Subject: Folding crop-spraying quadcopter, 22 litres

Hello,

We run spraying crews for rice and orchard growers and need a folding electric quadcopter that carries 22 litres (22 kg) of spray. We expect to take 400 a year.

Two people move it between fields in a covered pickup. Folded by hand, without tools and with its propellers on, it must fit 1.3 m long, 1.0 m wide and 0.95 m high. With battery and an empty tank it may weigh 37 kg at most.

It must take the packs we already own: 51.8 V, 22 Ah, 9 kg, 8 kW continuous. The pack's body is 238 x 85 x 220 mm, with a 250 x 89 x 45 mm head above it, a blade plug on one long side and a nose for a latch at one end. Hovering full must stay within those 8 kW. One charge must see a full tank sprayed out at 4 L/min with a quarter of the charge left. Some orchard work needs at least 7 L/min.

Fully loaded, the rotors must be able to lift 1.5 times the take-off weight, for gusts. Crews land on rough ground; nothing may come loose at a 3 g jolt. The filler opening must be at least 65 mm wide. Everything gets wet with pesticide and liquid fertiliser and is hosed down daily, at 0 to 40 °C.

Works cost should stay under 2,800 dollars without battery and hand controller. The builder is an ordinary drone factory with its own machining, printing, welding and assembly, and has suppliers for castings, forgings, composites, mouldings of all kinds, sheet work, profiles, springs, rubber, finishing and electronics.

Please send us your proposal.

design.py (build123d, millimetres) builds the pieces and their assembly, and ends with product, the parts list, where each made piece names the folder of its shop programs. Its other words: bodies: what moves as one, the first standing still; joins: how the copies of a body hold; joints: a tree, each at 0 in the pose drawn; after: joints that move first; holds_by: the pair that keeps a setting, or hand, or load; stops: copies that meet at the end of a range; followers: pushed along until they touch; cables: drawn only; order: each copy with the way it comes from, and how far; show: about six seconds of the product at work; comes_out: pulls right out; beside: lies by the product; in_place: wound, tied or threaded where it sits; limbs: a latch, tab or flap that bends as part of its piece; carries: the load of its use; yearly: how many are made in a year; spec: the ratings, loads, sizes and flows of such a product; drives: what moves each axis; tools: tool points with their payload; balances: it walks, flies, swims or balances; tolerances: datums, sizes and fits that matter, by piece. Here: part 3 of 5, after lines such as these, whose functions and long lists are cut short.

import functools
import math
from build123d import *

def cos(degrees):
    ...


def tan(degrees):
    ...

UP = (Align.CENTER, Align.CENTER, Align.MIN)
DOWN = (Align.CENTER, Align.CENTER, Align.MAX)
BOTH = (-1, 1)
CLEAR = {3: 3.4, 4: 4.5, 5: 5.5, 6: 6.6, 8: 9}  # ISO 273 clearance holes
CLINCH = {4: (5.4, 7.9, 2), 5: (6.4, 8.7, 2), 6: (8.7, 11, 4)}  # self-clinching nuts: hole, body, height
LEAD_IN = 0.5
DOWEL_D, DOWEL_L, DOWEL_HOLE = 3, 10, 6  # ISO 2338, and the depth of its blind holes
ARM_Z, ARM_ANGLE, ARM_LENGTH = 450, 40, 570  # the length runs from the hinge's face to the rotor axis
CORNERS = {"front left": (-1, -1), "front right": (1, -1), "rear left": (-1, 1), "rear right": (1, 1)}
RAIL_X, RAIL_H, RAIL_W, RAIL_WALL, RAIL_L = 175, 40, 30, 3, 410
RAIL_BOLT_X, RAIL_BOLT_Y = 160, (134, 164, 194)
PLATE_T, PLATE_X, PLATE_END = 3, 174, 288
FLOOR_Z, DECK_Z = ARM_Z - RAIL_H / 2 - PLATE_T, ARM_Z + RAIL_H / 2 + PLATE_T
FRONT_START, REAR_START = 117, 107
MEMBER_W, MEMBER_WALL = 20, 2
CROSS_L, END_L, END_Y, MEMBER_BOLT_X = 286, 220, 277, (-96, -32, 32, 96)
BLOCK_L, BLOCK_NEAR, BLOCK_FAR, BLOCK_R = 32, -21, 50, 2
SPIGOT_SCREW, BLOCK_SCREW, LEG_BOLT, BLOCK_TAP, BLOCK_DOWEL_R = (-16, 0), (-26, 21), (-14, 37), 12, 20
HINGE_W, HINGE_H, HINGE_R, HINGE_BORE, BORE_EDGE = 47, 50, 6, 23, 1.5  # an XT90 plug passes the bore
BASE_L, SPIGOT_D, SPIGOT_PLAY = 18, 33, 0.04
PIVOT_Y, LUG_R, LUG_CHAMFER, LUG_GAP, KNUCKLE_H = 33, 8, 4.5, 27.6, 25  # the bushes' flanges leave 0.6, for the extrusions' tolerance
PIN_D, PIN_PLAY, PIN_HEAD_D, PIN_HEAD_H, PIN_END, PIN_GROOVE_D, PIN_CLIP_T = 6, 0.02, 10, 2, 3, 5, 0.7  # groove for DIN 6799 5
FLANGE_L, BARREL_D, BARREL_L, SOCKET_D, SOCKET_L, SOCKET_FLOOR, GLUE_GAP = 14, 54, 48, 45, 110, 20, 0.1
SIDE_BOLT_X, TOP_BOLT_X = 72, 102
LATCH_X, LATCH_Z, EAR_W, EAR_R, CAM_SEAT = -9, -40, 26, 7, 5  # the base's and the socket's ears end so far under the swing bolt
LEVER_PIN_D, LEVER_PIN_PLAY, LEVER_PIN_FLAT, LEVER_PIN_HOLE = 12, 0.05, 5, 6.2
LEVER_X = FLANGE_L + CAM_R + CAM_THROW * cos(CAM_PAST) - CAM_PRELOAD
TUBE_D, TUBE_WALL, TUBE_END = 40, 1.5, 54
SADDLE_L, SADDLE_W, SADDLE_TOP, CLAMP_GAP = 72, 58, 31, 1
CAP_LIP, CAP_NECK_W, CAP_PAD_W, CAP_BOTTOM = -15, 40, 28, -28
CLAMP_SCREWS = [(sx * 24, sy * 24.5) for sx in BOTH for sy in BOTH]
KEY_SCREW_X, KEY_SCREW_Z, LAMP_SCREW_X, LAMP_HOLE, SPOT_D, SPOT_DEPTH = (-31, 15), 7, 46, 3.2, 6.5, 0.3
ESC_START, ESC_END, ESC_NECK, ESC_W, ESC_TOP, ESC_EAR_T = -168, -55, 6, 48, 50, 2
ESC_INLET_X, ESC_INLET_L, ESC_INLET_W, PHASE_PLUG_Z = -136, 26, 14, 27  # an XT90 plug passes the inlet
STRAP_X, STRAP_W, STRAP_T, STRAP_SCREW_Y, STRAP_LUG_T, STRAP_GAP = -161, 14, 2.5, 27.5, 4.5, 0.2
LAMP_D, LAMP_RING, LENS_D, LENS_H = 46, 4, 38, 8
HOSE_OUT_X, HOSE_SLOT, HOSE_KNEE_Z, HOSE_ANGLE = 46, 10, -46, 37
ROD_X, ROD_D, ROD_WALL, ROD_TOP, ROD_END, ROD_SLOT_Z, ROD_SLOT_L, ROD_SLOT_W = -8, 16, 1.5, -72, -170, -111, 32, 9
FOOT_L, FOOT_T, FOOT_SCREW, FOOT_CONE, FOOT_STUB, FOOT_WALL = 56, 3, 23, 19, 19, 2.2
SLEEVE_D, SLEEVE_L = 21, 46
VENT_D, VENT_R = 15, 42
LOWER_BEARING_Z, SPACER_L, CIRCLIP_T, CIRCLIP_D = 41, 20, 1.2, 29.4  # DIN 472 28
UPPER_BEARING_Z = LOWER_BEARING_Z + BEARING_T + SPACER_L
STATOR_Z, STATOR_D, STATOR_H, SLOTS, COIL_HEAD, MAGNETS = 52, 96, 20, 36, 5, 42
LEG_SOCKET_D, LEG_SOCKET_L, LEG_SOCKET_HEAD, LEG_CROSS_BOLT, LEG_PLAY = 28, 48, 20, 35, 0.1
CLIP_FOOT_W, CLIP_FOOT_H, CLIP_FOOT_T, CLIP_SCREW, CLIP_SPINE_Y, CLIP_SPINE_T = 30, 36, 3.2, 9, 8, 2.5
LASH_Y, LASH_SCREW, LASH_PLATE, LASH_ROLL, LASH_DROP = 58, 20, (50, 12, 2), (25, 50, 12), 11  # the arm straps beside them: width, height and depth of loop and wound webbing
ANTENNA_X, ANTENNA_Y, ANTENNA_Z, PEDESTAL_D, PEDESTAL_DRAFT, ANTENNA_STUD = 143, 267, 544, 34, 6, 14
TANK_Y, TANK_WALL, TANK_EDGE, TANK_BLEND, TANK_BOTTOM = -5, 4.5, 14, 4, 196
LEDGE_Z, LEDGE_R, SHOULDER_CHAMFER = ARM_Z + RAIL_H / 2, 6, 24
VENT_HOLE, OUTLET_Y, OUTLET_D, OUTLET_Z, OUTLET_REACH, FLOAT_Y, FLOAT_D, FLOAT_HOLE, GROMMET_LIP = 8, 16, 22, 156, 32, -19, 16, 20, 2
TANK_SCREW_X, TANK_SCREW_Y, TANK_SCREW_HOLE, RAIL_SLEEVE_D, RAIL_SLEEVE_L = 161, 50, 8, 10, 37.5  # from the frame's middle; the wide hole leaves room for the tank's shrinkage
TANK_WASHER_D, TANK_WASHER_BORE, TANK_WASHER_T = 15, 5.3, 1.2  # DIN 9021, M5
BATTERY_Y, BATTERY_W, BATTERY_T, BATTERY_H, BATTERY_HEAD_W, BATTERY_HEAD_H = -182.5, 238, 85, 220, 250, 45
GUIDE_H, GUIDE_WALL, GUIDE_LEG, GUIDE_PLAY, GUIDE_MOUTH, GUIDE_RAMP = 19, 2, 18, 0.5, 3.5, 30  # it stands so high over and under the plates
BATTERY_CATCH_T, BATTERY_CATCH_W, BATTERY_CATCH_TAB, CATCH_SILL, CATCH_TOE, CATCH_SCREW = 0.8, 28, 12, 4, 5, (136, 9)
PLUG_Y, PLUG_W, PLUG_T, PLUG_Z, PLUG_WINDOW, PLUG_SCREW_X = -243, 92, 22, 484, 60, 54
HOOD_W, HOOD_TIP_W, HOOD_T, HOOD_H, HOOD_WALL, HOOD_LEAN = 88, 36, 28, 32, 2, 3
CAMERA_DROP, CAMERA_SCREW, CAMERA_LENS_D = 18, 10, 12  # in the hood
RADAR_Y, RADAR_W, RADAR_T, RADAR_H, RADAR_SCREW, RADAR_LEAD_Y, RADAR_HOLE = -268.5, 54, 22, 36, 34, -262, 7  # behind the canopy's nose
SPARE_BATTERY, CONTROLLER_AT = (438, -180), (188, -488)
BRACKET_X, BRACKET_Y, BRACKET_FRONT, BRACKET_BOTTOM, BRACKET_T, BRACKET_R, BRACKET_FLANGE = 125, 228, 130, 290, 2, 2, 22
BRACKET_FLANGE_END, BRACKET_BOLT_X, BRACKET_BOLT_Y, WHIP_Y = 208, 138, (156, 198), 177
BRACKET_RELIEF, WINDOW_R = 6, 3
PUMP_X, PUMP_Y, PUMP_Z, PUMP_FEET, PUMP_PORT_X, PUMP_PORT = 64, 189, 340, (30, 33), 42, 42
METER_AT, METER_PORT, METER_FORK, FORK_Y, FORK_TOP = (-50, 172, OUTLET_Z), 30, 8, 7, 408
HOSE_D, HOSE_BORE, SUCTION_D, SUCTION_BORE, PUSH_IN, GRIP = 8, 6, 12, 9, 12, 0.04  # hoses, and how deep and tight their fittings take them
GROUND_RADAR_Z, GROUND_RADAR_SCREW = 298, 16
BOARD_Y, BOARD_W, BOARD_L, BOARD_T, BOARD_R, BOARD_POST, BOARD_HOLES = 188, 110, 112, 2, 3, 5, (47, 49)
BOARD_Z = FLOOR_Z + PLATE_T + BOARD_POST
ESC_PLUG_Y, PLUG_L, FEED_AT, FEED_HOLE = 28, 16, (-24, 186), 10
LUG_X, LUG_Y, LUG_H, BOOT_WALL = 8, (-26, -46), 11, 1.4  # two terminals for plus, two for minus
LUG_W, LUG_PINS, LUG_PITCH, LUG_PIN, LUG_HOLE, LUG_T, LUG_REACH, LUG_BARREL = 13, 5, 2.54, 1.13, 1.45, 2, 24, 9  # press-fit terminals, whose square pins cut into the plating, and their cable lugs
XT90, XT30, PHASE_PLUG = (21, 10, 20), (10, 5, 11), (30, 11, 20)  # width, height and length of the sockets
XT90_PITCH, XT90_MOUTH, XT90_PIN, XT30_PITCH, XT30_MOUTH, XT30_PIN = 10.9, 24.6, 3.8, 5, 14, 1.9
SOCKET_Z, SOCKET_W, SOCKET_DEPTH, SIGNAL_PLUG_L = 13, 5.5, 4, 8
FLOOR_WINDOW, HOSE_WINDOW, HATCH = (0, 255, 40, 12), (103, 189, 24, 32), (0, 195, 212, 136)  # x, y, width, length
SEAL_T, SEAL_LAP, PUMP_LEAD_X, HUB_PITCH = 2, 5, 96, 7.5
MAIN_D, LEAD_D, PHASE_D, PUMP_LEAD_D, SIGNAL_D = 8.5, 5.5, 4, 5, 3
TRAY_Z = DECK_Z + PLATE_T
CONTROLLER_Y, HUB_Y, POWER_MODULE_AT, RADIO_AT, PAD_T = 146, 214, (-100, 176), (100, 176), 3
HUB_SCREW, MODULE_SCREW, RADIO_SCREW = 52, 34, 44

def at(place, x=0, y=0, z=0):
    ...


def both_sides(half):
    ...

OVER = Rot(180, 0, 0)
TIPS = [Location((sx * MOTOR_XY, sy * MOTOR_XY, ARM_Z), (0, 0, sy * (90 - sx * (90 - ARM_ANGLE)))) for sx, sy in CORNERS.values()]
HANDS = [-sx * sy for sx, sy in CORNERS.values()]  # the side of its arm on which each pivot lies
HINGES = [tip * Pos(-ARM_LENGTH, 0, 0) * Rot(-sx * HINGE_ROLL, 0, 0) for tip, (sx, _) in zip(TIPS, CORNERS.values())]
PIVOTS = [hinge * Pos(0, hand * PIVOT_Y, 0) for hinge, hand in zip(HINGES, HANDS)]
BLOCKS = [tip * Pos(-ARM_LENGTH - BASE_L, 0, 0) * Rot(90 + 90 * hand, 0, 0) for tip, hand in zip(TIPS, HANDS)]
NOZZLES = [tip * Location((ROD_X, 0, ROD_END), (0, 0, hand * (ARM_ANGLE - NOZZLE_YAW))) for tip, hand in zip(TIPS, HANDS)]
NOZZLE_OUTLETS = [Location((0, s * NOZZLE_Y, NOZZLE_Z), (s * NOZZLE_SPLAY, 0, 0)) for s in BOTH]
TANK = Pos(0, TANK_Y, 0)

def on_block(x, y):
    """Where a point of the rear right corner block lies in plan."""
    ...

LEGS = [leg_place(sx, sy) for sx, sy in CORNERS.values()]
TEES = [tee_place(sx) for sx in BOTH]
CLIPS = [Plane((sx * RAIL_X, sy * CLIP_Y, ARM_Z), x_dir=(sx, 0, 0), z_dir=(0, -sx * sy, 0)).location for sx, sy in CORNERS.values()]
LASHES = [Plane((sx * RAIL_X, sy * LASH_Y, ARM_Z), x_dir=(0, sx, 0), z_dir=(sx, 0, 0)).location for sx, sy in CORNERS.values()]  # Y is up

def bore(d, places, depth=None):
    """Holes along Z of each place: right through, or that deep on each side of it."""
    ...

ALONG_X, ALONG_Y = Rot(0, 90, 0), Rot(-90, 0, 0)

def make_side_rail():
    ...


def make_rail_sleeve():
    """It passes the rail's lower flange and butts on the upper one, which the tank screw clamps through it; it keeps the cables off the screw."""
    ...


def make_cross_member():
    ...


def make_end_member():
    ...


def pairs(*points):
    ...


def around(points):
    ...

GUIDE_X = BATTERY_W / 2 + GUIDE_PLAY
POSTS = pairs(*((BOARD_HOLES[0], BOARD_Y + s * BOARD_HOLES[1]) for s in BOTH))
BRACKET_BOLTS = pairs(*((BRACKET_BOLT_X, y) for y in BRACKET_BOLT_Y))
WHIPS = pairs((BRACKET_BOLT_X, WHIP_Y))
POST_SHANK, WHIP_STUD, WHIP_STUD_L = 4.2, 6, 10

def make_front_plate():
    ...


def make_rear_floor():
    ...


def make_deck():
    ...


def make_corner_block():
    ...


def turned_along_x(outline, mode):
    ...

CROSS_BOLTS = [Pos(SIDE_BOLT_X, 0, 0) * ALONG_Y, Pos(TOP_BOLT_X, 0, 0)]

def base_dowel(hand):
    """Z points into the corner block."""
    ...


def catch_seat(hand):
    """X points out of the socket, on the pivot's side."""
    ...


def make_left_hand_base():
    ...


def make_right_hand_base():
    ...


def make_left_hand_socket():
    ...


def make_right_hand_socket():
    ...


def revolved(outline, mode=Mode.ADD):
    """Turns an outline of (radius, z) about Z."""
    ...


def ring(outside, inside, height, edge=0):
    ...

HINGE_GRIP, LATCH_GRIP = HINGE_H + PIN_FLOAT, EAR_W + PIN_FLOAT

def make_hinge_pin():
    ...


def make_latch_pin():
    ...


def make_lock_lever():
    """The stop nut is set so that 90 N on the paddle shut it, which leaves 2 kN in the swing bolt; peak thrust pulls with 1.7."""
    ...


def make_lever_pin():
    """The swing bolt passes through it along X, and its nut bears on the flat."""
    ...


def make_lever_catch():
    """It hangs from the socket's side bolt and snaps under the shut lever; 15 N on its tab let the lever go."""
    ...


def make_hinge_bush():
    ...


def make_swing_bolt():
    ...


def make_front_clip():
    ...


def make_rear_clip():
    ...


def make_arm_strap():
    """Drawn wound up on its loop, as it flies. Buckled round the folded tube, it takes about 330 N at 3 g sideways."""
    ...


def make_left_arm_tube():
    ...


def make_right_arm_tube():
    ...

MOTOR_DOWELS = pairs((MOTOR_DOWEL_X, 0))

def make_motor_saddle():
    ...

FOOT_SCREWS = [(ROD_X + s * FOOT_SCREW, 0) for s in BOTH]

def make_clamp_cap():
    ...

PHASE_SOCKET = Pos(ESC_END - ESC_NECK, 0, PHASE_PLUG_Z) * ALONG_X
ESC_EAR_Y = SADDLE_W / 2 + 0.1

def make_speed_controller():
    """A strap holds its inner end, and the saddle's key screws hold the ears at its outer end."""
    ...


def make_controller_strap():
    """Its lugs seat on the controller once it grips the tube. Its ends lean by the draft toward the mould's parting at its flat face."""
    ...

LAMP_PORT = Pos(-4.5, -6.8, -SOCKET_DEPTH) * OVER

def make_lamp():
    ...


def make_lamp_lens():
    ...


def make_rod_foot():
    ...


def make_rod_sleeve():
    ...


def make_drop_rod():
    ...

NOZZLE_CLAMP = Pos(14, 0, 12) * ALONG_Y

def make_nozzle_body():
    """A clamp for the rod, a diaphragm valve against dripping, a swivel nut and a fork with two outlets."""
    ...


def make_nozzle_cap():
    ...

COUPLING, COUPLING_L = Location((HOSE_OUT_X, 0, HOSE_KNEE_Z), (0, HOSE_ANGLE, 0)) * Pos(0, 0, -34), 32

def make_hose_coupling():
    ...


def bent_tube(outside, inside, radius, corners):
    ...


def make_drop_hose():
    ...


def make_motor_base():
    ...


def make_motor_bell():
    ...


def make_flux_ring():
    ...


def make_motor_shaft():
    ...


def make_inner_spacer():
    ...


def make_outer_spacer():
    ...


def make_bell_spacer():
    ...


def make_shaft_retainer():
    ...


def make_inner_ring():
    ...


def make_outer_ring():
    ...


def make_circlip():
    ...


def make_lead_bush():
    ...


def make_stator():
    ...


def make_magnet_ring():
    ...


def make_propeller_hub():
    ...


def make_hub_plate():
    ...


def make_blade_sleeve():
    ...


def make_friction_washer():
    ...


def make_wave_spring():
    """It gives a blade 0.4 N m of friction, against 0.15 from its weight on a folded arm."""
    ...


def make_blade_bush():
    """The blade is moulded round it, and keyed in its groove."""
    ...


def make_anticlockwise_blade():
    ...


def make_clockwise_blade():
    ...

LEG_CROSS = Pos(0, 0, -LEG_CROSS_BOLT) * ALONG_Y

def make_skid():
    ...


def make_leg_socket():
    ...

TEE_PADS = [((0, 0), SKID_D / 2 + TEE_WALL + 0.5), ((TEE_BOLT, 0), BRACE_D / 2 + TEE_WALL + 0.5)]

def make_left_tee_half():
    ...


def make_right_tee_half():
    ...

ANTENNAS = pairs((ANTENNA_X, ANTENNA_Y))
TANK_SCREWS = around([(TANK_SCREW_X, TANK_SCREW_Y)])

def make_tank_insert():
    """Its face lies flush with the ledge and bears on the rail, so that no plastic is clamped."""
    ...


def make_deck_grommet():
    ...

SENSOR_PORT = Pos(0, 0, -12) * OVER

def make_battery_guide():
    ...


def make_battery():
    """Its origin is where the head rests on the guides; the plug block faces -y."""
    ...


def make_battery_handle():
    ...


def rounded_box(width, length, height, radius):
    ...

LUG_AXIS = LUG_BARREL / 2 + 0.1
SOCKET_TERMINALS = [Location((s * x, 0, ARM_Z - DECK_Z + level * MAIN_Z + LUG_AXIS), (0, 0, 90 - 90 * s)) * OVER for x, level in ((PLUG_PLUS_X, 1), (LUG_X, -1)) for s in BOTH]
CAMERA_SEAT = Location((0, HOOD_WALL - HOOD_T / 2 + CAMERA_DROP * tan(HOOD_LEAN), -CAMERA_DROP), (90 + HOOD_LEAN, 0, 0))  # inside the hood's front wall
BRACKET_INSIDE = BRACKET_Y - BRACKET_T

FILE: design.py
PUMP_SCREWS = [(s * PUMP_X + i * PUMP_FEET[0], PUMP_Z + k * PUMP_FEET[1]) for s in BOTH for i in BOTH for k in BOTH]
SENSOR_SCREWS = pairs((GROUND_RADAR_SCREW, GROUND_RADAR_Z))
BACK_WINDOWS = [(x, 402, 62, 26) for x in (-76, 0, 76)]  # x, z, width, height
CHEEK_WINDOWS = [[(142, 304), (210, 304), (210, 378), (142, 378)], [(142, 388), (176, 388), (142, 412)], [(190, 388), (210, 388), (210, 412), (156, 412)]]  # y, z
BRACKET_TOP = FLOOR_Z - BRACKET_T - BRACKET_R  # where the flanges' bends begin


def make_pump_bracket():
    outer = BRACKET_R + BRACKET_T
    with BuildPart() as bracket:
        with BuildSketch(Plane.XY.offset(BRACKET_BOTTOM)) as plan:
            Polygon(*both_sides([(BRACKET_X, BRACKET_FRONT), (BRACKET_X, BRACKET_Y)]), align=None)
            fillet(plan.vertices().group_by(Axis.Y)[-1], outer)
            with Locations((0, BRACKET_INSIDE)):
                RectangleRounded(2 * (BRACKET_X - BRACKET_T), BRACKET_Y, BRACKET_R, align=(Align.CENTER, Align.MAX), mode=Mode.SUBTRACT)
        extrude(amount=BRACKET_TOP - BRACKET_RELIEF - BRACKET_BOTTOM)
        with BuildSketch(Plane.XZ.offset(-BRACKET_FLANGE_END)) as flange:
            inside, low, end = BRACKET_X - BRACKET_T, BRACKET_TOP - BRACKET_RELIEF, BRACKET_X + BRACKET_FLANGE
            Polygon((inside, low), (BRACKET_X, low), (BRACKET_X, FLOOR_Z - BRACKET_T), (end, FLOOR_Z - BRACKET_T), (end, FLOOR_Z), (inside, FLOOR_Z), align=None)
            fillet([v for v in flange.vertices() if v.X == inside and v.Y > low], outer)
            fillet([v for v in flange.vertices() if v.X == BRACKET_X and v.Y > low], BRACKET_R)
            mirror(about=Plane.YZ)
        extrude(amount=BRACKET_FLANGE_END - BRACKET_FRONT)
        with BuildSketch(Plane.YZ) as windows:
            for corners in CHEEK_WINDOWS:
                Polygon(*corners, align=None)
            fillet(windows.vertices(), WINDOW_R)
        extrude(amount=2 * BRACKET_X, both=True, mode=Mode.SUBTRACT)
        with BuildSketch(Plane.XZ.offset(-BRACKET_Y)):
            for x, z, width, height in BACK_WINDOWS:
                with Locations((x, z)):
                    RectangleRounded(width, height, WINDOW_R)
        extrude(amount=BRACKET_T, mode=Mode.SUBTRACT)
        bore(CLEAR[3], [Pos(x, BRACKET_Y, z) * ALONG_Y for x, z in PUMP_SCREWS + SENSOR_SCREWS], 5)
        bore(CLEAR[4], BRACKET_BOLTS)
        bore(CLEAR[6], WHIPS)
    return bracket.part


PUMP_FOOT_Y = BRACKET_INSIDE - PUMP_Y


PUMP_FEET_AT = [turn * Pos(i * PUMP_FEET[0], PUMP_FOOT_Y, k * PUMP_FEET[1]) * ALONG_Y for turn in (Pos(), OVER) for i in BOTH for k in BOTH]


def make_pump():
    """Its axis is X, with the head toward +X. It draws at -Z and delivers at +Z, as the arrow on its head says, and has rubber-mounted feet on both flanks."""
    with BuildPart() as pump:
        turned_along_x([(-54, 0), (-54, 24), (-52, 26), (-14, 26), (-14, 29), (24, 29), (24, 32), (50, 32), (54, 26), (54, 0)], Mode.ADD)
        with Locations((PUMP_PORT_X, 0, 0)):
            Cylinder(9, 2 * PUMP_PORT)
        with Locations(*((sx * PUMP_FEET[0], sy * (PUMP_FOOT_Y - 11), 0) for sx, sy in CORNERS.values())):
            Box(10, 12, 2 * PUMP_FEET[1] + 10)
        with Locations(*PUMP_FEET_AT):
            Cylinder(5, 6, align=DOWN)
        with Locations(ALONG_X * Pos(0, 0, 50)), PolarLocations(28, 4, start_angle=45):
            Cylinder(2.8, 3, align=UP)
        with BuildSketch(Plane.YZ.offset(54)):
            Polygon(*both_sides([(2, -12), (2, 2), (7, 2), (0.2, 12)]), align=None)
        extrude(amount=0.8)
        turned_along_x([(-48, 0), (-48, 23), (-20, 23), (-20, 4), (8, 4), (8, 10), (18, 10), (18, 0)], Mode.SUBTRACT)
        bore(3, PUMP_FEET_AT, 8)
        bore(8, [(PUMP_PORT_X, 0)])
        bore(SUCTION_D - GRIP, [(PUMP_PORT_X, 0, s * PUMP_PORT) for s in BOTH], PUSH_IN)
        bore(4, [(13, 0, -PUMP_PORT)], PUMP_PORT)  # the crankcase's breather
    return pump.part


def make_pump_rotor():
    with BuildPart() as rotor:
        turned_along_x([(-48, 0), (-48, 22), (-22, 22), (-22, 3.97), (10, 3.97), (10, 0)], Mode.ADD)
        with Locations(Pos(13, 0, 1.5) * ALONG_X):
            Cylinder(8, 8)
    return rotor.part


def make_hose_fork():
    with BuildPart() as fork:
        height = FORK_TOP - PUMP_Z - PUMP_PORT
        revolved([(0, -PUSH_IN), (SUCTION_D / 2 - LEAD_IN, -PUSH_IN), (SUCTION_D / 2, LEAD_IN - PUSH_IN), (SUCTION_D / 2, 0), (7, 0), (7, 8), (0, 8)])
        with BuildSketch(Plane.XY.offset(6)):
            SlotCenterToCenter(2 * FORK_Y, 13, rotation=90)
        extrude(amount=height - 6)
        bore(HOSE_BORE, [(0, 0)], PUSH_IN)
        bore(5, [Pos(0, 0, 11) * ALONG_Y], FORK_Y + 2)
        bore(HOSE_D, [(0, s * FORK_Y, height) for s in BOTH], height - 12)
    return fork.part


def make_flow_meter():
    """One inlet along -Y and an outlet upward for each pump."""
    with BuildPart() as meter:
        with Locations(ALONG_Y):
            Cylinder(18, 28)
            fillet(meter.edges(), 5)
            Cylinder(9.5, METER_PORT, align=DOWN)
        with Locations(*pairs((METER_FORK, 0))):
            Cylinder(8.5, METER_PORT, align=UP)
        bore(SUCTION_BORE, [Pos(0, -METER_PORT / 2, 0) * ALONG_Y], METER_PORT / 2 + 4)
        bore(SUCTION_BORE, [(s * METER_FORK, 0, METER_PORT / 2) for s in BOTH], METER_PORT / 2)
        bore(SUCTION_D - GRIP, [Pos(0, -METER_PORT, 0) * ALONG_Y, *((s * METER_FORK, 0, METER_PORT) for s in BOTH)], PUSH_IN)
        bore(24, [ALONG_Y], 5)
    return meter.part


def suction_hose(start, end, way, straight):
    """It leaves one fitting and enters the next in the same direction."""
    start, end, way = Vector(start), Vector(end), Vector(way)
    return bent_tube(SUCTION_D, SUCTION_BORE, 3 * SUCTION_D, [start - way * PUSH_IN, start + way * straight, end - way * straight, end + way * PUSH_IN])


def make_tank_hose():
    return suction_hose((0, TANK_Y + OUTLET_Y + OUTLET_REACH, OUTLET_Z), Vector(METER_AT) - (0, METER_PORT, 0), (0, 1, 0), 16)


def pump_hose(s):
    return suction_hose(Vector(METER_AT) + (s * METER_FORK, 0, METER_PORT), (s * (PUMP_X + PUMP_PORT_X), PUMP_Y, PUMP_Z - PUMP_PORT), (0, 0, 1), 30)


def make_left_pump_hose():
    return pump_hose(-1)


def make_right_pump_hose():
    return pump_hose(1)


def sensor(width, height, depth, reach):
    """A sealed case that is screwed on by its face at Z = 0."""
    with BuildPart() as case:
        add(rounded_box(width, height, depth, 6))
        fillet(case.edges().group_by(Axis.Z)[-1], 3)
        bore(3, pairs((reach, 0)), 8)
    return case.part


CAMERA_CASE = (28, 18, 14)


def make_camera():
    """It looks along -Z."""
    with BuildPart() as camera:
        add(sensor(*CAMERA_CASE, CAMERA_SCREW))
        Cylinder(CAMERA_LENS_D / 2, 2 * HOOD_WALL, align=DOWN)
        bore(CAMERA_LENS_D - 4, [(0, 0, -2 * HOOD_WALL)], 1)
    return camera.part


def make_obstacle_radar():
    """It stands on two lugs and looks along -Y, through the canopy's plastic; its lead leaves underneath."""
    lugs = RADAR_LEAD_Y - RADAR_Y
    with BuildPart() as radar:
        add(rounded_box(RADAR_W, RADAR_T, RADAR_H, 3))
        fillet(radar.edges().group_by(Axis.Z)[-1], 2)
        with Locations((0, lugs, 0)):
            add(rounded_box(2 * RADAR_SCREW + 9, 8, 2, 3))
        bore(CLEAR[3], pairs((RADAR_SCREW, lugs)))
    return radar.part


def make_terrain_radar():
    with BuildPart() as radar:
        add(sensor(50, 18, 9, GROUND_RADAR_SCREW))
        with Locations(Pos(0, -6, 28) * Rot(90, 0, 0)):
            add(rounded_box(104, 56, 22, 8))
    return radar.part


# ---------------------------------------------------------------- electronics

def make_distribution_board():
    with BuildPart() as board:
        add(rounded_box(BOARD_W, BOARD_L, BOARD_T, BOARD_R))
        bore(3.2, [(x, y - BOARD_Y) for x, y in POSTS])
        bore(XT90_PIN, around([(BOARD_W / 2 - XT90_MOUTH, ESC_PLUG_Y + s * XT90_PITCH / 2) for s in BOTH]))
        bore(XT30_PIN, [(x, y + s * XT30_PITCH / 2) for x, y in [*pairs((BOARD_W / 2 - XT30_MOUTH, 0)), (FEED_AT[0], FEED_AT[1] - BOARD_Y)] for s in BOTH])
        with Locations(*pairs(*((LUG_X, y) for y in LUG_Y))), GridLocations(LUG_PITCH, LUG_PITCH, LUG_PINS, LUG_PINS):
            Hole(LUG_HOLE / 2)
    return board.part


def make_power_terminal():
    with BuildPart() as terminal:
        Box(LUG_W, LUG_W, LUG_H, align=UP)
        bore(6, [(0, 0, LUG_H)], LUG_H - 0.5)
        with GridLocations(LUG_PITCH, LUG_PITCH, LUG_PINS, LUG_PINS):
            Box(LUG_PIN, LUG_PIN, BOARD_T + 1, align=DOWN)
    return terminal.part


def make_cable_lug():
    with BuildPart() as lug:
        with BuildSketch():
            Circle(LUG_W / 2 - 0.5)
            Rectangle(LUG_REACH / 2, LUG_BARREL, align=(Align.MIN, Align.CENTER))
        extrude(amount=LUG_T)
        with Locations(Pos(LUG_REACH, 0, LUG_AXIS) * ALONG_X):
            Cylinder(LUG_BARREL / 2 - 0.1, LUG_REACH - 10, align=DOWN)
        bore(CLEAR[6], [(0, 0)])
    return lug.part


def make_terminal_boot():
    """It grips the terminal and covers screw and lug; its origin is on the terminal's top."""
    outer, high = LUG_W + 2 * BOOT_WALL, LUG_BARREL + 0.2
    with BuildPart() as boot:
        with Locations((0, 0, -LUG_H / 2)):
            add(rounded_box(outer, outer, LUG_H / 2 + high + BOOT_WALL, BOOT_WALL))
        with BuildSketch(Plane.YZ):
            with Locations((0, high / 2)):
                RectangleRounded(high + 2 * BOOT_WALL, high + 2 * BOOT_WALL, BOOT_WALL)
        extrude(amount=LUG_REACH + 1)
        with Locations((0, 0, high)):
            Box(LUG_W - 0.4, LUG_W - 0.4, 2 * high, align=DOWN, mode=Mode.SUBTRACT)
        Box(2 * LUG_REACH, high, high, align=(Align.MIN, Align.CENTER, Align.MIN), mode=Mode.SUBTRACT)
    return boot.part


def floor_seal(window, holes):
    """Self-adhesive sheet under a window of the floor, close round what passes it."""
    x, y, width, length = window
    with BuildPart() as seal:
        add(rounded_box(width + 2 * SEAL_LAP, length + 2 * SEAL_LAP, SEAL_T, SEAL_LAP))
        for d, hole_x, hole_y in holes:
            bore(d, [(hole_x - x, hole_y - y)])
    return seal.part


def make_hose_seal():
    return floor_seal(HOSE_WINDOW, [(PUMP_LEAD_D, PUMP_LEAD_X, BOARD_Y), *((HOSE_D, PUMP_X + PUMP_PORT_X + 0.5, PUMP_Y + s * FORK_Y) for s in BOTH)])


def make_cable_seal():
    return floor_seal(FLOOR_WINDOW, [(SIGNAL_D, HUB_PITCH * k, FLOOR_WINDOW[1]) for k in range(-2, 3)])


def make_board_post():
    return ring(POST_SHANK, 3, PLATE_T + BOARD_POST)


def keyed_section(width, height, inset=0):
    """Two cut corners key it."""
    x, y, cut = height / 2 - inset, width / 2 - inset, height / 5
    with BuildSketch() as section:
        Polygon(*both_sides([(x, -y), (x, y - cut), (x - cut, y)]), align=None)
    return section.sketch


def plug(width, height, length, grip=PLUG_L):
    with BuildPart() as part:
        extrude(keyed_section(width, height), amount=grip, dir=(0, 0, 1))
        extrude(keyed_section(width, height, height / 8 - GRIP / 2), amount=length / 2, dir=(0, 0, -1))
        with Locations(*((s * height / 2, 0, grip / 2) for s in BOTH)), GridLocations(0, width / 4, 1, 3):
            Box(0.8, width / 8, grip / 2, mode=Mode.SUBTRACT)
    return part.part

def plug_socket(width, height, length):
    with BuildPart() as part:
        extrude(keyed_section(width, height), amount=length, dir=(0, 0, -1))
        extrude(keyed_section(width, height, height / 8), amount=length / 2, dir=(0, 0, -1), mode=Mode.SUBTRACT)
    return part.part


def make_power_plug():
    return plug(*XT90)


def make_power_socket():
    return plug_socket(*XT90)


def make_small_plug():
    return plug(*XT30)


def make_small_socket():
    return plug_socket(*XT30)


def make_phase_plug():
    return plug(*PHASE_PLUG, ESC_NECK)


def signal_socket(port):
    extrude(port * keyed_section(SOCKET_W, SOCKET_W, GRIP / 2), amount=SOCKET_DEPTH, both=True, mode=Mode.SUBTRACT)


def make_signal_plug():
    with BuildPart() as part:
        extrude(keyed_section(SOCKET_W, SOCKET_W), amount=SIGNAL_PLUG_L, dir=(0, 0, 1))
    return part.part


def module(width, length, height, reach, ports):
    """A cased board with two lugs along X and a keyed socket at each port."""
    with BuildPart() as case:
        add(rounded_box(width, length, height, 3))
        chamfer(case.edges().group_by(Axis.Z)[-1], 1.5)
        if reach:
            add(rounded_box(2 * reach + 10, 12, 2, 4))
            bore(CLEAR[3], pairs((reach, 0)))
        for port in ports:
            signal_socket(port)
    return case.part


def side_port(x, y, turn):
    """Z points out of the case, to +Y when it isn't turned."""
    return Location((x, y, SOCKET_Z), (0, 0, turn)) * ALONG_Y


HUB_PORTS = [*(side_port(HUB_PITCH * k, 20, 0) for k in range(-5, 6)), side_port(0, -20, 180)]
CONTROLLER_PORTS = [side_port(0, 24, 0), side_port(-38, 14, 90), side_port(38, 14, -90), Pos(-24, 12, 20), Pos(24, 12, 20)]
POWER_PORTS = [side_port(POWER_MODULE_AT[1] - FEED_AT[1], 19, 0), side_port(16, 19, 0)]
RADIO_PORTS = [side_port(-16, 25, 0), side_port(16, 25, 0), Pos(32, 14, 26), Pos(32, -14, 26)]


def make_flight_controller():
    return module(76, 48, 20, 0, CONTROLLER_PORTS)


def make_damping_pad():
    return rounded_box(68, 40, PAD_T, 3)


def make_bus_hub():
    return module(92, 40, 20, HUB_SCREW, HUB_PORTS)


def make_power_module():
    return module(56, 38, 20, MODULE_SCREW, POWER_PORTS)


def make_radio():
    with BuildPart() as radio:
        add(module(76, 50, 26, RADIO_SCREW, RADIO_PORTS))
        with Locations((8, 0, 26)):
            Cylinder(18, 6, align=DOWN, mode=Mode.SUBTRACT)
            Cylinder(6, 7, align=DOWN)
        with Locations((8, 0, 20)), PolarLocations(11, 7):
            Box(11, 1.2, 5, align=UP)
        with Locations((-24, 0, 26)), GridLocations(4, 0, 4, 1):
            Box(2, 36, 4, mode=Mode.SUBTRACT)
    return radio.part


def make_positioning_antenna():
    with BuildPart() as antenna:
        revolved([(0, -ANTENNA_STUD), (4, -ANTENNA_STUD), (4, 0), (14, 0), (13.5, 26), (11.5, 31), (11, 60), (10, 62), (0, 62)])
    return antenna.part


def make_whip_antenna():
    with BuildPart() as whip:
        revolved([(0, -WHIP_STUD_L), (WHIP_STUD / 2, -WHIP_STUD_L), (WHIP_STUD / 2, 0), (5, 0), (5, 24), (4, 30), (3, 160), (0, 161)])
    return whip.part


# ---------------------------------------------------------------- standard parts

CAP_HEAD = {3: (5.5, 2.5), 4: (7, 3), 5: (8.5, 4), 6: (10, 5), 8: (13, 6)}  # head, key
BUTTON_HEAD = {3: (5.7, 1.65, 2), 4: (7.6, 2.2, 2.5), 5: (9.5, 2.75, 3), 6: (10.5, 3.3, 4)}  # head, height, key
NUTS = {"ISO10511 M4": (4, 7, 3.2, 5), "DIN6926 M6": (6, 10, 7, 9), "ISO7040 M8": (8, 13, 6.8, 9.2)}  # thread, flats, hexagon, height


def screw(name):
    standard, size = name.split(" M")
    d, length = map(int, size.split("x"))
    across, high, key = BUTTON_HEAD[d] if standard == "ISO7380" else (CAP_HEAD[d][0], d, CAP_HEAD[d][1])
    with BuildPart() as part:
        with BuildSketch(Plane.XZ):
            with BuildLine():
                rim, top = (across / 2, (0.15 if standard == "ISO7380" else 0.9) * high), (0.65 * key if standard == "ISO7380" else across / 2 - 0.1 * d, high)
                Polyline(top, (0, high), (0, -length), (0.38 * d, -length), (d / 2, 0.12 * d - length), (d / 2, 0), (across / 2, 0), rim)
                RadiusArc(rim, top, -0.55 * across)
            make_face()
        revolve(axis=Axis.Z)
        with BuildSketch(Plane.XY.offset(high)):
            RegularPolygon(key / 2, 6, major_radius=False)
        extrude(amount=-0.55 * high, mode=Mode.SUBTRACT)
    return part.part


def nut(name):
    d, flats, hexagon, height = NUTS[name]
    with BuildPart() as part:
        with BuildSketch():
            RegularPolygon(flats / 2, 6, major_radius=False)
        extrude(amount=hexagon)
        Cylinder(0.46 * flats, height, align=UP)
        bore(d, [(0, 0)])
    return part.part


def make_stop_nut():
    """Its flange also keeps the lever in the middle of its pin."""
    with BuildPart() as part:
        add(nut("DIN6926 M6"))
        revolved([(3, 0), (7.1, 0), (7.1, 1.1), (4.5, 2.2), (3, 2.2)])
    return part.part


def make_tank_washer():
    return ring(TANK_WASHER_D, TANK_WASHER_BORE, TANK_WASHER_T)


def make_dowel():
    with BuildPart() as dowel:
        Cylinder(DOWEL_D / 2, DOWEL_L, align=UP)
        chamfer(dowel.edges().filter_by(GeomType.CIRCLE), 0.3)
    return dowel.part


def clinch_nut(d):
    hole, body, height = CLINCH[d]
    with BuildPart() as clinch:
        revolved([(d / 2, -0.9), (hole / 2, -0.9), (hole / 2, 0), (body / 2, 0), (body / 2, height), (d / 2, height)])
    return clinch.part


def make_e_clip():
    with BuildPart() as clip:
        add(ring(11, PIN_GROOVE_D, PIN_CLIP_T))
        with Locations((5, 0, 0)):
            Box(10, 4.1, 2, mode=Mode.SUBTRACT)
    return clip.part


# ---------------------------------------------------------------- where the copies go

def bolted(place, grip):
    """The places of a bolt and of its nut, on either side of a place."""
    return place * Pos(0, 0, grip / 2), place * OVER * Pos(0, 0, grip / 2)


def through_frame(points):
    """A screw from below and one from above at each point."""
    return [Pos(x, y, ARM_Z) * way * Pos(0, 0, DECK_Z - ARM_Z) for way in (OVER, Pos()) for x, y in points]


HALF_TURN = Rot(0, 0, 180)
MEMBER_Y = (-END_Y, -FRONT_START - MEMBER_W / 2, REAR_START + MEMBER_W / 2, END_Y)
RAIL_SCREWS = through_frame(around([(RAIL_BOLT_X, y) for y in RAIL_BOLT_Y]))
RAIL_NUTS = [place * OVER * Pos(0, 0, PLATE_T + RAIL_WALL) for place in RAIL_SCREWS]
RAIL_SLEEVES = [Pos(x, y, LEDGE_Z - RAIL_WALL - RAIL_SLEEVE_L) for x, y in TANK_SCREWS]
CLIP_SCREWS = [place * Pos(0, 0, s * CLIP_SCREW) * ALONG_X for place in CLIPS for s in BOTH]
LASH_SCREWS = [place * Pos(s * LASH_SCREW, 0, 0) for place in LASHES for s in BOTH]
CLIP_NUTS = [place * OVER * Pos(0, 0, RAIL_WALL) for place in CLIP_SCREWS + LASH_SCREWS]  # for clips and arm straps
BLOCK_SCREWS = through_frame(around([on_block(*BLOCK_SCREW), on_block(*SPIGOT_SCREW)]))
MEMBER_BOLTS = [bolted(Pos(x, y, ARM_Z), DECK_Z - FLOOR_Z) for y in MEMBER_Y for x in MEMBER_BOLT_X]
LATCHES = [hinge * Pos(LATCH_X, 0, LATCH_Z) for hinge in HINGES]
LEVERS = [hinge * Pos(LEVER_X, 0, LATCH_Z) for hinge in HINGES]
LEVER_CATCHES = [hinge * catch_seat(hand) for hinge, hand in zip(HINGES, HANDS)]
TUBE_BOLTS = [bolted(hinge * bolt * turn, SOCKET_D) for hinge, hand in zip(HINGES, HANDS) for bolt, turn in zip(CROSS_BOLTS, (Rot(90 + 90 * hand, 0, 0), Pos()))]
KEY_SCREWS = [place for tip in TIPS for x, grip in zip(KEY_SCREW_X, (2 * (ESC_EAR_Y + ESC_EAR_T), SADDLE_W)) for place in bolted(tip * Pos(x, 0, KEY_SCREW_Z) * ALONG_Y, grip)]
LAMPS = [tip * Pos(TUBE_END, 0, 0) * ALONG_X for tip in TIPS]
LAMP_PLUGS = [lamp * LAMP_PORT * Pos(0, 0, -SOCKET_DEPTH) for lamp in LAMPS]
LAMP_SCREWS = [place for tip in TIPS for place in bolted(tip * Pos(LAMP_SCREW_X, 0, 0) * ALONG_Y, TUBE_D - 2 * SPOT_DEPTH)]
BEARINGS = [tip * Pos(0, 0, z) for tip in TIPS for z in (LOWER_BEARING_Z, UPPER_BEARING_Z)]
LEG_BOLTS = [bolted(leg * LEG_CROSS, LEG_SOCKET_D) for leg in LEGS]
TEE_BOLTS = [bolted(tee * Pos(*point), 2 * height) for tee in TEES for point, height in TEE_PADS]
GUIDES = [Pos(0, BATTERY_Y, DECK_Z) * turn * Pos(GUIDE_X, 0, 0) for turn in (HALF_TURN, Pos())]
BAY_CATCH, SOCKET, HOOD = Pos(CATCH_SCREW[0], BATTERY_Y, DECK_Z), Pos(0, PLUG_Y, DECK_Z), Pos(0, PLUG_Y, FLOOR_Z)
CAMERA, STATUS_LAMP = HOOD * CAMERA_SEAT * OVER, Pos(0, -END_Y - MEMBER_W / 2, ARM_Z) * ALONG_Y * OVER
BATTERIES = [Pos(0, BATTERY_Y, DECK_Z + GUIDE_H), Pos(*SPARE_BATTERY, BATTERY_H)]
HAND_CONTROLLER = Pos(*CONTROLLER_AT)
PUMPS = [Location((s * PUMP_X, PUMP_Y, PUMP_Z), (0, 0, 90 - 90 * s)) for s in BOTH]  # both stand upright, inlet down
FORKS = [Pos(s * (PUMP_X + PUMP_PORT_X), PUMP_Y, PUMP_Z + PUMP_PORT) for s in BOTH]
ON_BRACKET = Plane((0, BRACKET_Y, 0), x_dir=(-1, 0, 0), z_dir=(0, 1, 0)).location  # Y is up
OUTLET = TANK * Location((0, OUTLET_Y, TANK_BOTTOM), (0, 0, 90))
LEVEL_SENSOR = TANK * Pos(0, FLOAT_Y, TANK_BOTTOM - GROMMET_LIP)
SENSOR_PLUG = LEVEL_SENSOR * SENSOR_PORT * Pos(0, 0, -SOCKET_DEPTH)
FLIGHT_CONTROLLER, BUS_HUB = Pos(0, CONTROLLER_Y, TRAY_Z + PAD_T), Pos(0, HUB_Y, TRAY_Z)
POWER_MODULE, RADIO = Location((*POWER_MODULE_AT, TRAY_Z), (0, 0, -90)), Location((*RADIO_AT, TRAY_Z), (0, 0, 90))
MODULES = {"Bus hub": (BUS_HUB, HUB_PORTS), "Flight controller": (FLIGHT_CONTROLLER, CONTROLLER_PORTS), "Power module": (POWER_MODULE, POWER_PORTS), "Radio": (RADIO, RADIO_PORTS)}
SIGNAL_PLUGS = [(name, place * port * Pos(0, 0, -SOCKET_DEPTH)) for name, (place, ports) in MODULES.items() for port in ports]
BOARD_TOP = BOARD_Z + BOARD_T
TERMINALS = [Location((s * LUG_X, BOARD_Y + y, BOARD_TOP), (0, 0, 90 - 90 * s)) for y in LUG_Y for s in BOTH]  # plus left and right, minus left and right
LUGS = [*(place * Pos(0, 0, LUG_H) for place in TERMINALS), *(SOCKET * place for place in SOCKET_TERMINALS)]


def edge_plug(sx, y, height):
    return Location((sx * BOARD_W / 2, BOARD_Y + y, BOARD_TOP + height / 2), (0, 0, 90 - 90 * sx)) * ALONG_X


POWER_PLUGS = [edge_plug(sx, sy * ESC_PLUG_Y, XT90[1]) for sx, sy in CORNERS.values()]
SMALL_PLUGS = [*(edge_plug(s, 0, XT30[1]) for s in BOTH), Pos(*FEED_AT, BOARD_TOP + XT30[2]) * HALF_TURN]


# ---------------------------------------------------------------- cables and hoses

ARMS = [f"{corner} arm" for corner in CORNERS]
SLACK_FROM, SLACK_TO, SLACK_R, SLACK_TURNS = 110, 412, 14, 3  # loose coils in the tube give the 85 mm that folding draws out
BORE_LANE, TUBE_LANE, RAIL_LANE, RAIL_LANE_Z = 4.4, 7.5, (144.5, 155.5), 4  # a cable in each quarter of hinge and tube, and of the room between the rail's mouth and its sleeves
MAIN_LANE, NOSE_LANE, NOSE_LANE_Z = 149, 168, (460.5, 464)  # in the rail, for the main leads and for the leads to the nose


def cable(d, finish, corners, frame_points=None):
    """Straights from corner to corner, joined by bends of just over three diameters' radius."""
    corners = [Vector(corner) for corner in corners]
    ways = [(b - a).normalized() for a, b in zip(corners, corners[1:])]
    marks = [(0, corners[0], ways[0])]
    for i, (before, after) in enumerate(zip(ways, ways[1:]), 1):
        reach = 3.2 * d * tan(before.get_angle(after) / 2)
        marks += [(i, corners[i] - before * reach, before), (i, corners[i] + after * reach, after)] if reach > 0.5 else [(i, corners[i], after)]
    marks.append((len(ways), corners[-1], ways[-1]))
    count, arm = frame_points or (len(corners), None)
    return {"d": d, "finish": finish, "through": [["frame" if i < count else arm, list(point), list(way)] for i, point, way in marks]}


def slack(k, start, end):
    """Points and directions along the coils, which open out from one place in the tube's section and close to another."""
    def ease(u):
        return (1 - cos(180 * min(1, u))) / 2

    def point(t, ramp=0.2):
        before, after = min(t, ramp), max(t - 1 + ramp, 0)
        turned = (before ** 2 / 2 / ramp + t - before - after ** 2 / 2 / ramp) / (1 - ramp)
        opened = start + (start.normalized() * SLACK_R - start) * ease(t / ramp)
        closing = ease(after / ramp)
        spoke = (opened + (end - middle - opened) * closing).rotate(Axis.X, 360 * SLACK_TURNS * turned)
        return at(TIPS[k], *(spoke + middle * closing + (SLACK_FROM + (SLACK_TO - SLACK_FROM) * t - ARM_LENGTH, 0, 0)))

    middle, steps = Vector(0, 0, -2), 8 * SLACK_TURNS
    return [[ARMS[k], list(point(n / steps)), list((point(min(1, (n + 0.01) / steps)) - point(max(0, (n - 0.01) / steps))).normalized())] for n in range(steps + 1)]


def into_arm(k, d, finish, side, level, inside, outside):
    """From the points inside the frame through hinge and tube to the points outside, which are the arm's own."""
    sx, sy = list(CORNERS.values())[k]

    def lane(x, reach):
        return at(HINGES[k], x, side * HANDS[k] * reach, level * reach)

    rail = [(sx * (RAIL_LANE[side > 0] - side * d / 2), y, ARM_Z + level * RAIL_LANE_Z) for y in (inside[-1][1], -FRONT_START - 2 * MEMBER_W)] if sy < 0 else []
    frame = [*inside[:-1], *rail] if rail else inside
    frame = [*frame, lane(-BASE_L - BLOCK_L - 2 * d, BORE_LANE), lane(-BASE_L, BORE_LANE)]
    arm = [lane(SOCKET_FLOOR, BORE_LANE), lane(SIDE_BOLT_X - 14, TUBE_LANE), lane(SLACK_FROM, TUBE_LANE)]
    line = cable(d, finish, frame + arm, (len(frame), ARMS[k]))
    start, end = at(TIPS[k].inverse(), *arm[-1]), Vector(outside[0])
    rest = cable(d, finish, [at(TIPS[k], *point) for point in outside], (0, ARMS[k]))
    line["through"] += [*slack(k, Vector(0, start.Y, start.Z), Vector(0, end.Y, end.Z))[1:-1], *rest["through"]]
    return line


def plug_end(place, out=0):
    return at(place, z=SIGNAL_PLUG_L + out)


def arm_cables(k):
    sx, sy = list(CORNERS.values())[k]
    hand, inlet, window_y = HANDS[k], TUBE_D / 2 - 3, FLOOR_WINDOW[1]
    cables = []
    for side in BOTH:
        x, y, z = at(POWER_PLUGS[k], y=hand * side * 5.5, z=PLUG_L)
        colour = "black rubber" if hand * side > 0 else "red rubber"  # minus lies at the plug's cut corners
        inside = [(x, y, z), (x + sx * 8, y, z), (x + sx * 34, y, ARM_Z + RAIL_LANE_Z)] + [(0, y)] * (sy < 0)
        outside = [(SLACK_TO - ARM_LENGTH, side * hand * 3.2, -2), (ESC_INLET_X - 3, side * hand * 3.2, -2), (ESC_INLET_X - 3, side * hand * 3.2, inlet)]
        cables.append(into_arm(k, LEAD_D, colour, side, 1, inside, outside))
    port = plug_end(SIGNAL_PLUGS[5 + sx * (4 + (sy > 0))][1])
    inside = [port, (port.X, window_y, port.Z), (port.X, window_y, ARM_Z + 12), (sx * 80, 226 + 6 * sy, ARM_Z + 12)]
    inside += [(0, BOARD_Y - 18)] if sy < 0 else [(sx * 120, 206, ARM_Z + 8)]
    outside = [(SLACK_TO - ARM_LENGTH, hand * 4, -9), (ESC_INLET_X + 4, hand * 3, -9), (ESC_INLET_X + 4, hand * 3, inlet)]
    cables.append(into_arm(k, SIGNAL_D, "grey rubber", 1, -1, inside, outside))
    x, y = FORKS[sx > 0].position.X, PUMP_Y + sy * FORK_Y
    inside = [(x, y, FORK_TOP - 8), (x, y, ARM_Z - RAIL_LANE_Z)] + [(0, CONTROLLER_Y)] * (sy < 0)
    outside = [(SLACK_TO - ARM_LENGTH, -hand * 5, -12), (ESC_INLET_X + 20, -hand * 5, -12), (-40, 0, 8), (HOSE_OUT_X, 0, 8), (HOSE_OUT_X, 0, HOSE_KNEE_Z), at(COUPLING, z=COUPLING_L / 2 - PUSH_IN)]
    cables.append(into_arm(k, HOSE_D, "clear", -1, -1, inside, outside))
    own = [(PHASE_D, [(ESC_END, y, PHASE_PLUG_Z), (-VENT_R, y, PHASE_PLUG_Z), (-VENT_R, y, STATOR_Z - COIL_HEAD)]) for y in (-PHASE_D, 0, PHASE_D)]
    lamp = plug_end(TIPS[k].inverse() * LAMP_PLUGS[k])
    own.append((SIGNAL_D, [(ESC_INLET_X + 4, -hand * 3, inlet), (ESC_INLET_X + 4, -hand * 3, 5), (-90, -8, 5), (20, -8, 5), lamp - (12, 0, 0), lamp]))
    return cables + [cable(d, "black rubber", [at(TIPS[k], *point) for point in points], (0, ARMS[k])) for d, points in own]


def to_nose(s, z):
    """Along a rail and behind the corner block, over the arm's cables."""
    return [(s * NOSE_LANE, 170, z), (s * NOSE_LANE, -194, z), (s * 112, -260, z)]


def frame_cables():
    cables = []
    window_y = FLOOR_WINDOW[1]
    for n, (board_lug, socket_lug) in enumerate(zip(LUGS, LUGS[4:])):
        s, start, end = BOTH[n % 2], at(socket_lug, LUG_REACH, 0, LUG_AXIS), at(board_lug, LUG_REACH, 0, LUG_AXIS)
        rail = [(120, PLUG_Y), (134, -212), (MAIN_LANE, -160), (MAIN_LANE, max(end.Y, 147)), (84, end.Y)]
        cables.append(cable(MAIN_D, "red rubber" if n < 2 else "black rubber", [start, *((s * x, y, start.Z) for x, y in rail), end + (s * 10, 0, 0), end]))
    for s, plug in zip(BOTH, SMALL_PLUGS):
        x, y, z = at(plug, z=PLUG_L)
        cables.append(cable(PUMP_LEAD_D, "black rubber", [(x, y, z), (s * PUMP_LEAD_X, y, z), (s * PUMP_LEAD_X, y, 412), (s * 60, y, 392), (s * 60, y, PUMP_Z + 29)]))
    meter, sensor, status = Vector(METER_AT), plug_end(SENSOR_PLUG), at(STATUS_LAMP, z=-MEMBER_W - 1)
    low, high = NOSE_LANE_Z
    # hub port, the height to which its cable drops behind the tray, and its way on
    drops = [(2, 466, [(-120, 172, 466), *to_nose(-1, low), (0, RADAR_LEAD_Y, low), (0, RADAR_LEAD_Y, DECK_Z)]),
             (3, 402, [(-30, 200, 402), (-36, PUMP_Y, 380), (-36, PUMP_Y, PUMP_Z + 26)]),
             (4, 375, [(-70, window_y, 325), (-70, window_y, 250), (meter.X, 215, meter.Z), meter + (0, 14, 0)]),
             (5, 365, [(-63, window_y, 315), (-63, window_y, 250), (-77, 120, 190), (-36, sensor.Y, 165), (sensor.X, sensor.Y, 165), sensor]),
             (6, GROUND_RADAR_Z - 6, []),
             (7, 402, [(30, 200, 402), (36, PUMP_Y, 380), (36, PUMP_Y, PUMP_Z + 26)]),
             (8, 466, [(120, 172, 466), *to_nose(1, low), (60, -256, low), status + (0, 10, 0), status])]
    for n, z, rest in drops:
        port = plug_end(SIGNAL_PLUGS[n][1])
        cables.append(cable(SIGNAL_D, "black rubber", [port, (port.X, window_y, port.Z), (port.X, window_y, z), *rest]))
    hub, to_hub, to_power, to_radio, left, right, feed, supply, link, video, *coax = [place for _, place in SIGNAL_PLUGS[11:]]
    port, camera = plug_end(video), at(CAMERA, 8, -CAMERA_CASE[1] / 2, 4)
    cables.append(cable(SIGNAL_D, "black rubber", [port, plug_end(video, 11), (port.X - 11, window_y, port.Z), (port.X - 11, window_y, 466), (130, 186, 466), (NOSE_LANE, 183, high),
                                                   *to_nose(1, high)[1:], (70, camera.Y, high), (camera.X + 28, camera.Y, 434), (camera.X, camera.Y, 434), camera]))
    for one, other in ((hub, to_hub), (to_power, supply), (to_radio, link)):
        cables.append(cable(SIGNAL_D, "grey rubber", [plug_end(one), plug_end(one, 3), plug_end(other, 3), plug_end(other)]))
    cables.append(cable(SIGNAL_D, "red rubber", [at(SMALL_PLUGS[2], z=PLUG_L), (*FEED_AT, plug_end(feed).Z), plug_end(feed)]))
    for port, antenna in zip((left, right), ANTENNAS):
        cables.append(cable(SIGNAL_D, "black rubber", [plug_end(port), plug_end(port, 17), (*antenna, plug_end(port, 17).Z), (*antenna, ANTENNA_Z - ANTENNA_STUD)]))
    for port, whip in zip(coax, WHIPS):
        cables.append(cable(SIGNAL_D, "black rubber", [plug_end(port), plug_end(port, 10), (*whip, plug_end(port, 10).Z), (*whip, FLOOR_Z - BRACKET_T + WHIP_STUD_L)]))
    return cables


if __name__ == "__main__":
    side_rail, cross_member, end_member, front_plate, corner_block = make_side_rail(), make_cross_member(), make_end_member(), make_front_plate(), make_corner_block()
    bases, sockets = {1: make_left_hand_base(), -1: make_right_hand_base()}, {1: make_left_hand_socket(), -1: make_right_hand_socket()}
    hinge_pin, hinge_bush, e_clip, latch_pin, swing_bolt = make_hinge_pin(), make_hinge_bush(), make_e_clip(), make_latch_pin(), make_swing_bolt()
    lock_lever, lever_pin, lever_catch, stop_nut, dowel = make_lock_lever(), make_lever_pin(), make_lever_catch(), make_stop_nut(), make_dowel()
    left_tube, right_tube, saddle, clamp_cap = make_left_arm_tube(), make_right_arm_tube(), make_motor_saddle(), make_clamp_cap()
    front_clip, rear_clip, arm_strap = make_front_clip(), make_rear_clip(), make_arm_strap()
    speed_controller, strap, lamp, lens = make_speed_controller(), make_controller_strap(), make_lamp(), make_lamp_lens()
    rod_foot, rod_sleeve, drop_rod, nozzle_body, nozzle_cap, coupling = make_rod_foot(), make_rod_sleeve(), make_drop_rod(), make_nozzle_body(), make_nozzle_cap(), make_hose_coupling()
    drop_hose, lead_bush, deck_grommet = make_drop_hose(), make_lead_bush(), make_deck_grommet()
    motor_base, stator, outer_ring, inner_ring, circlip = make_motor_base(), make_stator(), make_outer_ring(), make_inner_ring(), make_circlip()
    outer_spacer, inner_spacer, bell_spacer, retainer = make_outer_spacer(), make_inner_spacer(), make_bell_spacer(), make_shaft_retainer()
    motor_bell, magnet_ring, motor_shaft, propeller_hub, hub_plate = make_motor_bell(), make_magnet_ring(), make_motor_shaft(), make_propeller_hub(), make_hub_plate()
    flux_ring, phase_plug, terminal_boot, hose_seal = make_flux_ring(), make_phase_plug(), make_terminal_boot(), make_hose_seal()
    blade_sleeve, blade_bush, friction_washer, anticlockwise, clockwise = make_blade_sleeve(), make_blade_bush(), make_friction_washer(), make_anticlockwise_blade(), make_clockwise_blade()
    skid, leg_socket, left_tee, right_tee = make_skid(), make_leg_socket(), make_left_tee_half(), make_right_tee_half()
    guide, battery, battery_handle = make_battery_guide(), make_battery(), make_battery_handle()
    pump, pump_rotor, hose_fork, board_post = make_pump(), make_pump_rotor(), make_hose_fork(), make_board_post()
    power_plug, small_plug, signal_plug, power_socket, small_socket = make_power_plug(), make_small_plug(), make_signal_plug(), make_power_socket(), make_small_socket()
    positioning_antenna, whip_antenna, wave_spring = make_positioning_antenna(), make_whip_antenna(), make_wave_spring()
    power_terminal, cable_lug, m4_clinch, m5_clinch, m6_clinch = make_power_terminal(), make_cable_lug(), clinch_nut(4), clinch_nut(5), clinch_nut(6)
    m3x5, m3x6, m3x8, m3x10, m3x12, m3x14 = (screw(f"ISO7380 M3x{length}") for length in (5, 6, 8, 10, 12, 14))
    m4x8, m4x10, m4x14, m4x35, m4x55 = screw("ISO7380 M4x8"), screw("ISO7380 M4x10"), screw("ISO4762 M4x14"), screw("ISO7380 M4x35"), screw("ISO4762 M4x55")
    m5x10, m5x12, m6x10, m6x30, m8x60 = screw("ISO7380 M5x10"), screw("ISO7380 M5x12"), screw("ISO7380 M6x10"), screw("ISO7380 M6x30"), screw("ISO4762 M8x60")
    m4_nut, m8_nut = nut("ISO10511 M4"), nut("ISO7040 M8")
    rail_sleeve, tank_insert, tank_washer, m5x50 = make_rail_sleeve(), make_tank_insert(), make_tank_washer(), screw("ISO7380 M5x50")

    assembly = Compound(children=[
        Pos(0, 0, FLOOR_Z) * make_rear_floor(),  # Rear floor-1
        Pos(0, 0, DECK_Z - PLATE_T) * make_deck(),  # Deck-1
        *[Pos(0, 0, z) * HALF_TURN * front_plate for z in (FLOOR_Z, DECK_Z - PLATE_T)],  # Front plate
        *[turn * Pos(-RAIL_X, 0, ARM_Z) * side_rail for turn in (Pos(), HALF_TURN)],  # Side rail
        *[Pos(0, y, ARM_Z) * cross_member for y in MEMBER_Y[1:3]],  # Cross member
        *[Pos(0, y, ARM_Z) * end_member for y in MEMBER_Y[::3]],  # End member
        *[place * corner_block for place in BLOCKS],  # Corner block
        *[place * m5_clinch for place in RAIL_NUTS],  # Rail nut
        *[place * m5x10 for place in RAIL_SCREWS],  # Rail screw
        *[place * rail_sleeve for place in RAIL_SLEEVES],  # Rail sleeve
        *[place * m5x12 for place in BLOCK_SCREWS],  # Block screw
        *[place * m4x55 for place, _ in MEMBER_BOLTS],  # Member bolt
        *[place * m4_nut for _, place in MEMBER_BOLTS],  # Member nut
        *[HINGES[k] * bases[1] for k in (1, 2)],  # Left-hand base
        *[HINGES[k] * bases[-1] for k in (0, 3)],  # Right-hand base
        *[hinge * base_dowel(hand) * Pos(0, 0, -DOWEL_L / 2) * dowel for hinge, hand in zip(HINGES, HANDS)],  # Hinge dowel
        *[HINGES[k] * sockets[1] for k in (1, 2)],  # Left-hand socket
        *[HINGES[k] * sockets[-1] for k in (0, 3)],  # Right-hand socket
        *[pivot * Pos(0, 0, HINGE_H / 2) * hinge_pin for pivot in PIVOTS],  # Hinge pin
        *[pivot * OVER * Pos(0, 0, HINGE_GRIP - HINGE_H / 2) * e_clip for pivot in PIVOTS],  # Pin clip
        *[place * hinge_bush for pivot in PIVOTS for place in bolted(pivot, KNUCKLE_H)],  # Hinge bush
        *[latch * ALONG_Y * Pos(0, 0, EAR_W / 2) * latch_pin for latch in LATCHES],  # Latch pin
        *[latch * ALONG_Y * Location((0, 0, EAR_W / 2 - LATCH_GRIP), (180, 0, 90)) * e_clip for latch in LATCHES],  # Latch clip
        *[latch * ALONG_X * swing_bolt for latch in LATCHES],  # Swing bolt
        *[place * lock_lever for place in LEVERS],  # Lock lever
        *[place * ALONG_Y * lever_pin for place in LEVERS],  # Lever pin
        *[place * lever_catch for place in LEVER_CATCHES],  # Lever catch
        *[place * Pos(LEVER_PIN_FLAT, 0, 0) * ALONG_X * stop_nut for place in LEVERS],  # Stop nut
        *[place * front_clip for place in CLIPS[:2]],  # Front clip
        *[place * rear_clip for place in CLIPS[2:]],  # Rear clip
        *[place * m4_clinch for place in CLIP_NUTS],  # Clip nut

        *[place * Pos(0, 0, CLIP_FOOT_T - 0.1) * m4x10 for place in CLIP_SCREWS],  # Clip screw
        *[place * arm_strap for place in LASHES],  # Arm strap
        *[place * Pos(0, 0, LASH_PLATE[2]) * m4x8 for place in LASH_SCREWS],  # Anchor screw
        *[TIPS[k] * left_tube for k in (0, 2)],  # Left arm tube
        *[TIPS[k] * right_tube for k in (1, 3)],  # Right arm tube
        *[place * m4x55 for place, _ in TUBE_BOLTS],  # Tube bolt
        *[place * m4_nut for _, place in TUBE_BOLTS],  # Tube nut
        *[tip * saddle for tip in TIPS],  # Motor saddle
        *[tip * Pos(x, y, SADDLE_TOP - DOWEL_L / 2) * dowel for tip in TIPS for x, y in MOTOR_DOWELS],  # Motor dowel
        *[tip * clamp_cap for tip in TIPS],  # Clamp cap
        *[tip * Pos(x, y, CAP_LIP) * OVER * m4x55 for tip in TIPS for x, y in CLAMP_SCREWS],  # Clamp screw
        *[place * m3x14 for place in KEY_SCREWS],  # Key screw
        *[tip * speed_controller for tip in TIPS],  # Speed controller
        *[tip * PHASE_SOCKET * phase_plug for tip in TIPS],  # Phase plug
        *[tip * Pos(STRAP_X, 0, 0) * strap for tip in TIPS],  # Controller strap
        *[tip * Pos(STRAP_X, s * STRAP_SCREW_Y, -STRAP_GAP / 2 - STRAP_LUG_T) * OVER * m3x10 for tip in TIPS for s in BOTH],  # Strap screw
        *[place * lamp for place in LAMPS],  # Lamp
        *[place * Pos(0, 0, LAMP_RING) * lens for place in LAMPS],  # Lamp lens
        *[place * signal_plug for place in LAMP_PLUGS],  # Lamp plug
        *[place * m3x8 for place in LAMP_SCREWS],  # Lamp screw
        *[tip * Pos(ROD_X, 0, CAP_BOTTOM) * rod_foot for tip in TIPS],  # Rod foot
        *[tip * Pos(x, y, CAP_BOTTOM - FOOT_T) * OVER * m3x10 for tip in TIPS for x, y in FOOT_SCREWS],  # Foot screw
        *[tip * Pos(ROD_X, 0, CAP_BOTTOM - FOOT_CONE - SLEEVE_L) * rod_sleeve for tip in TIPS],  # Rod sleeve
        *[tip * Pos(ROD_X, 0, ROD_END) * drop_rod for tip in TIPS],  # Drop rod
        *[place * nozzle_body for place in NOZZLES],  # Nozzle body
        *[place * NOZZLE_CLAMP * Pos(0, 0, 4) * m3x12 for place in NOZZLES],  # Nozzle screw
        *[place * outlet * nozzle_cap for place in NOZZLES for outlet in NOZZLE_OUTLETS],  # Nozzle cap
        *[tip * COUPLING * coupling for tip in TIPS],  # Hose coupling
        *[tip * drop_hose for tip in TIPS],  # Drop hose
        *[tip * motor_base for tip in TIPS],  # Motor base
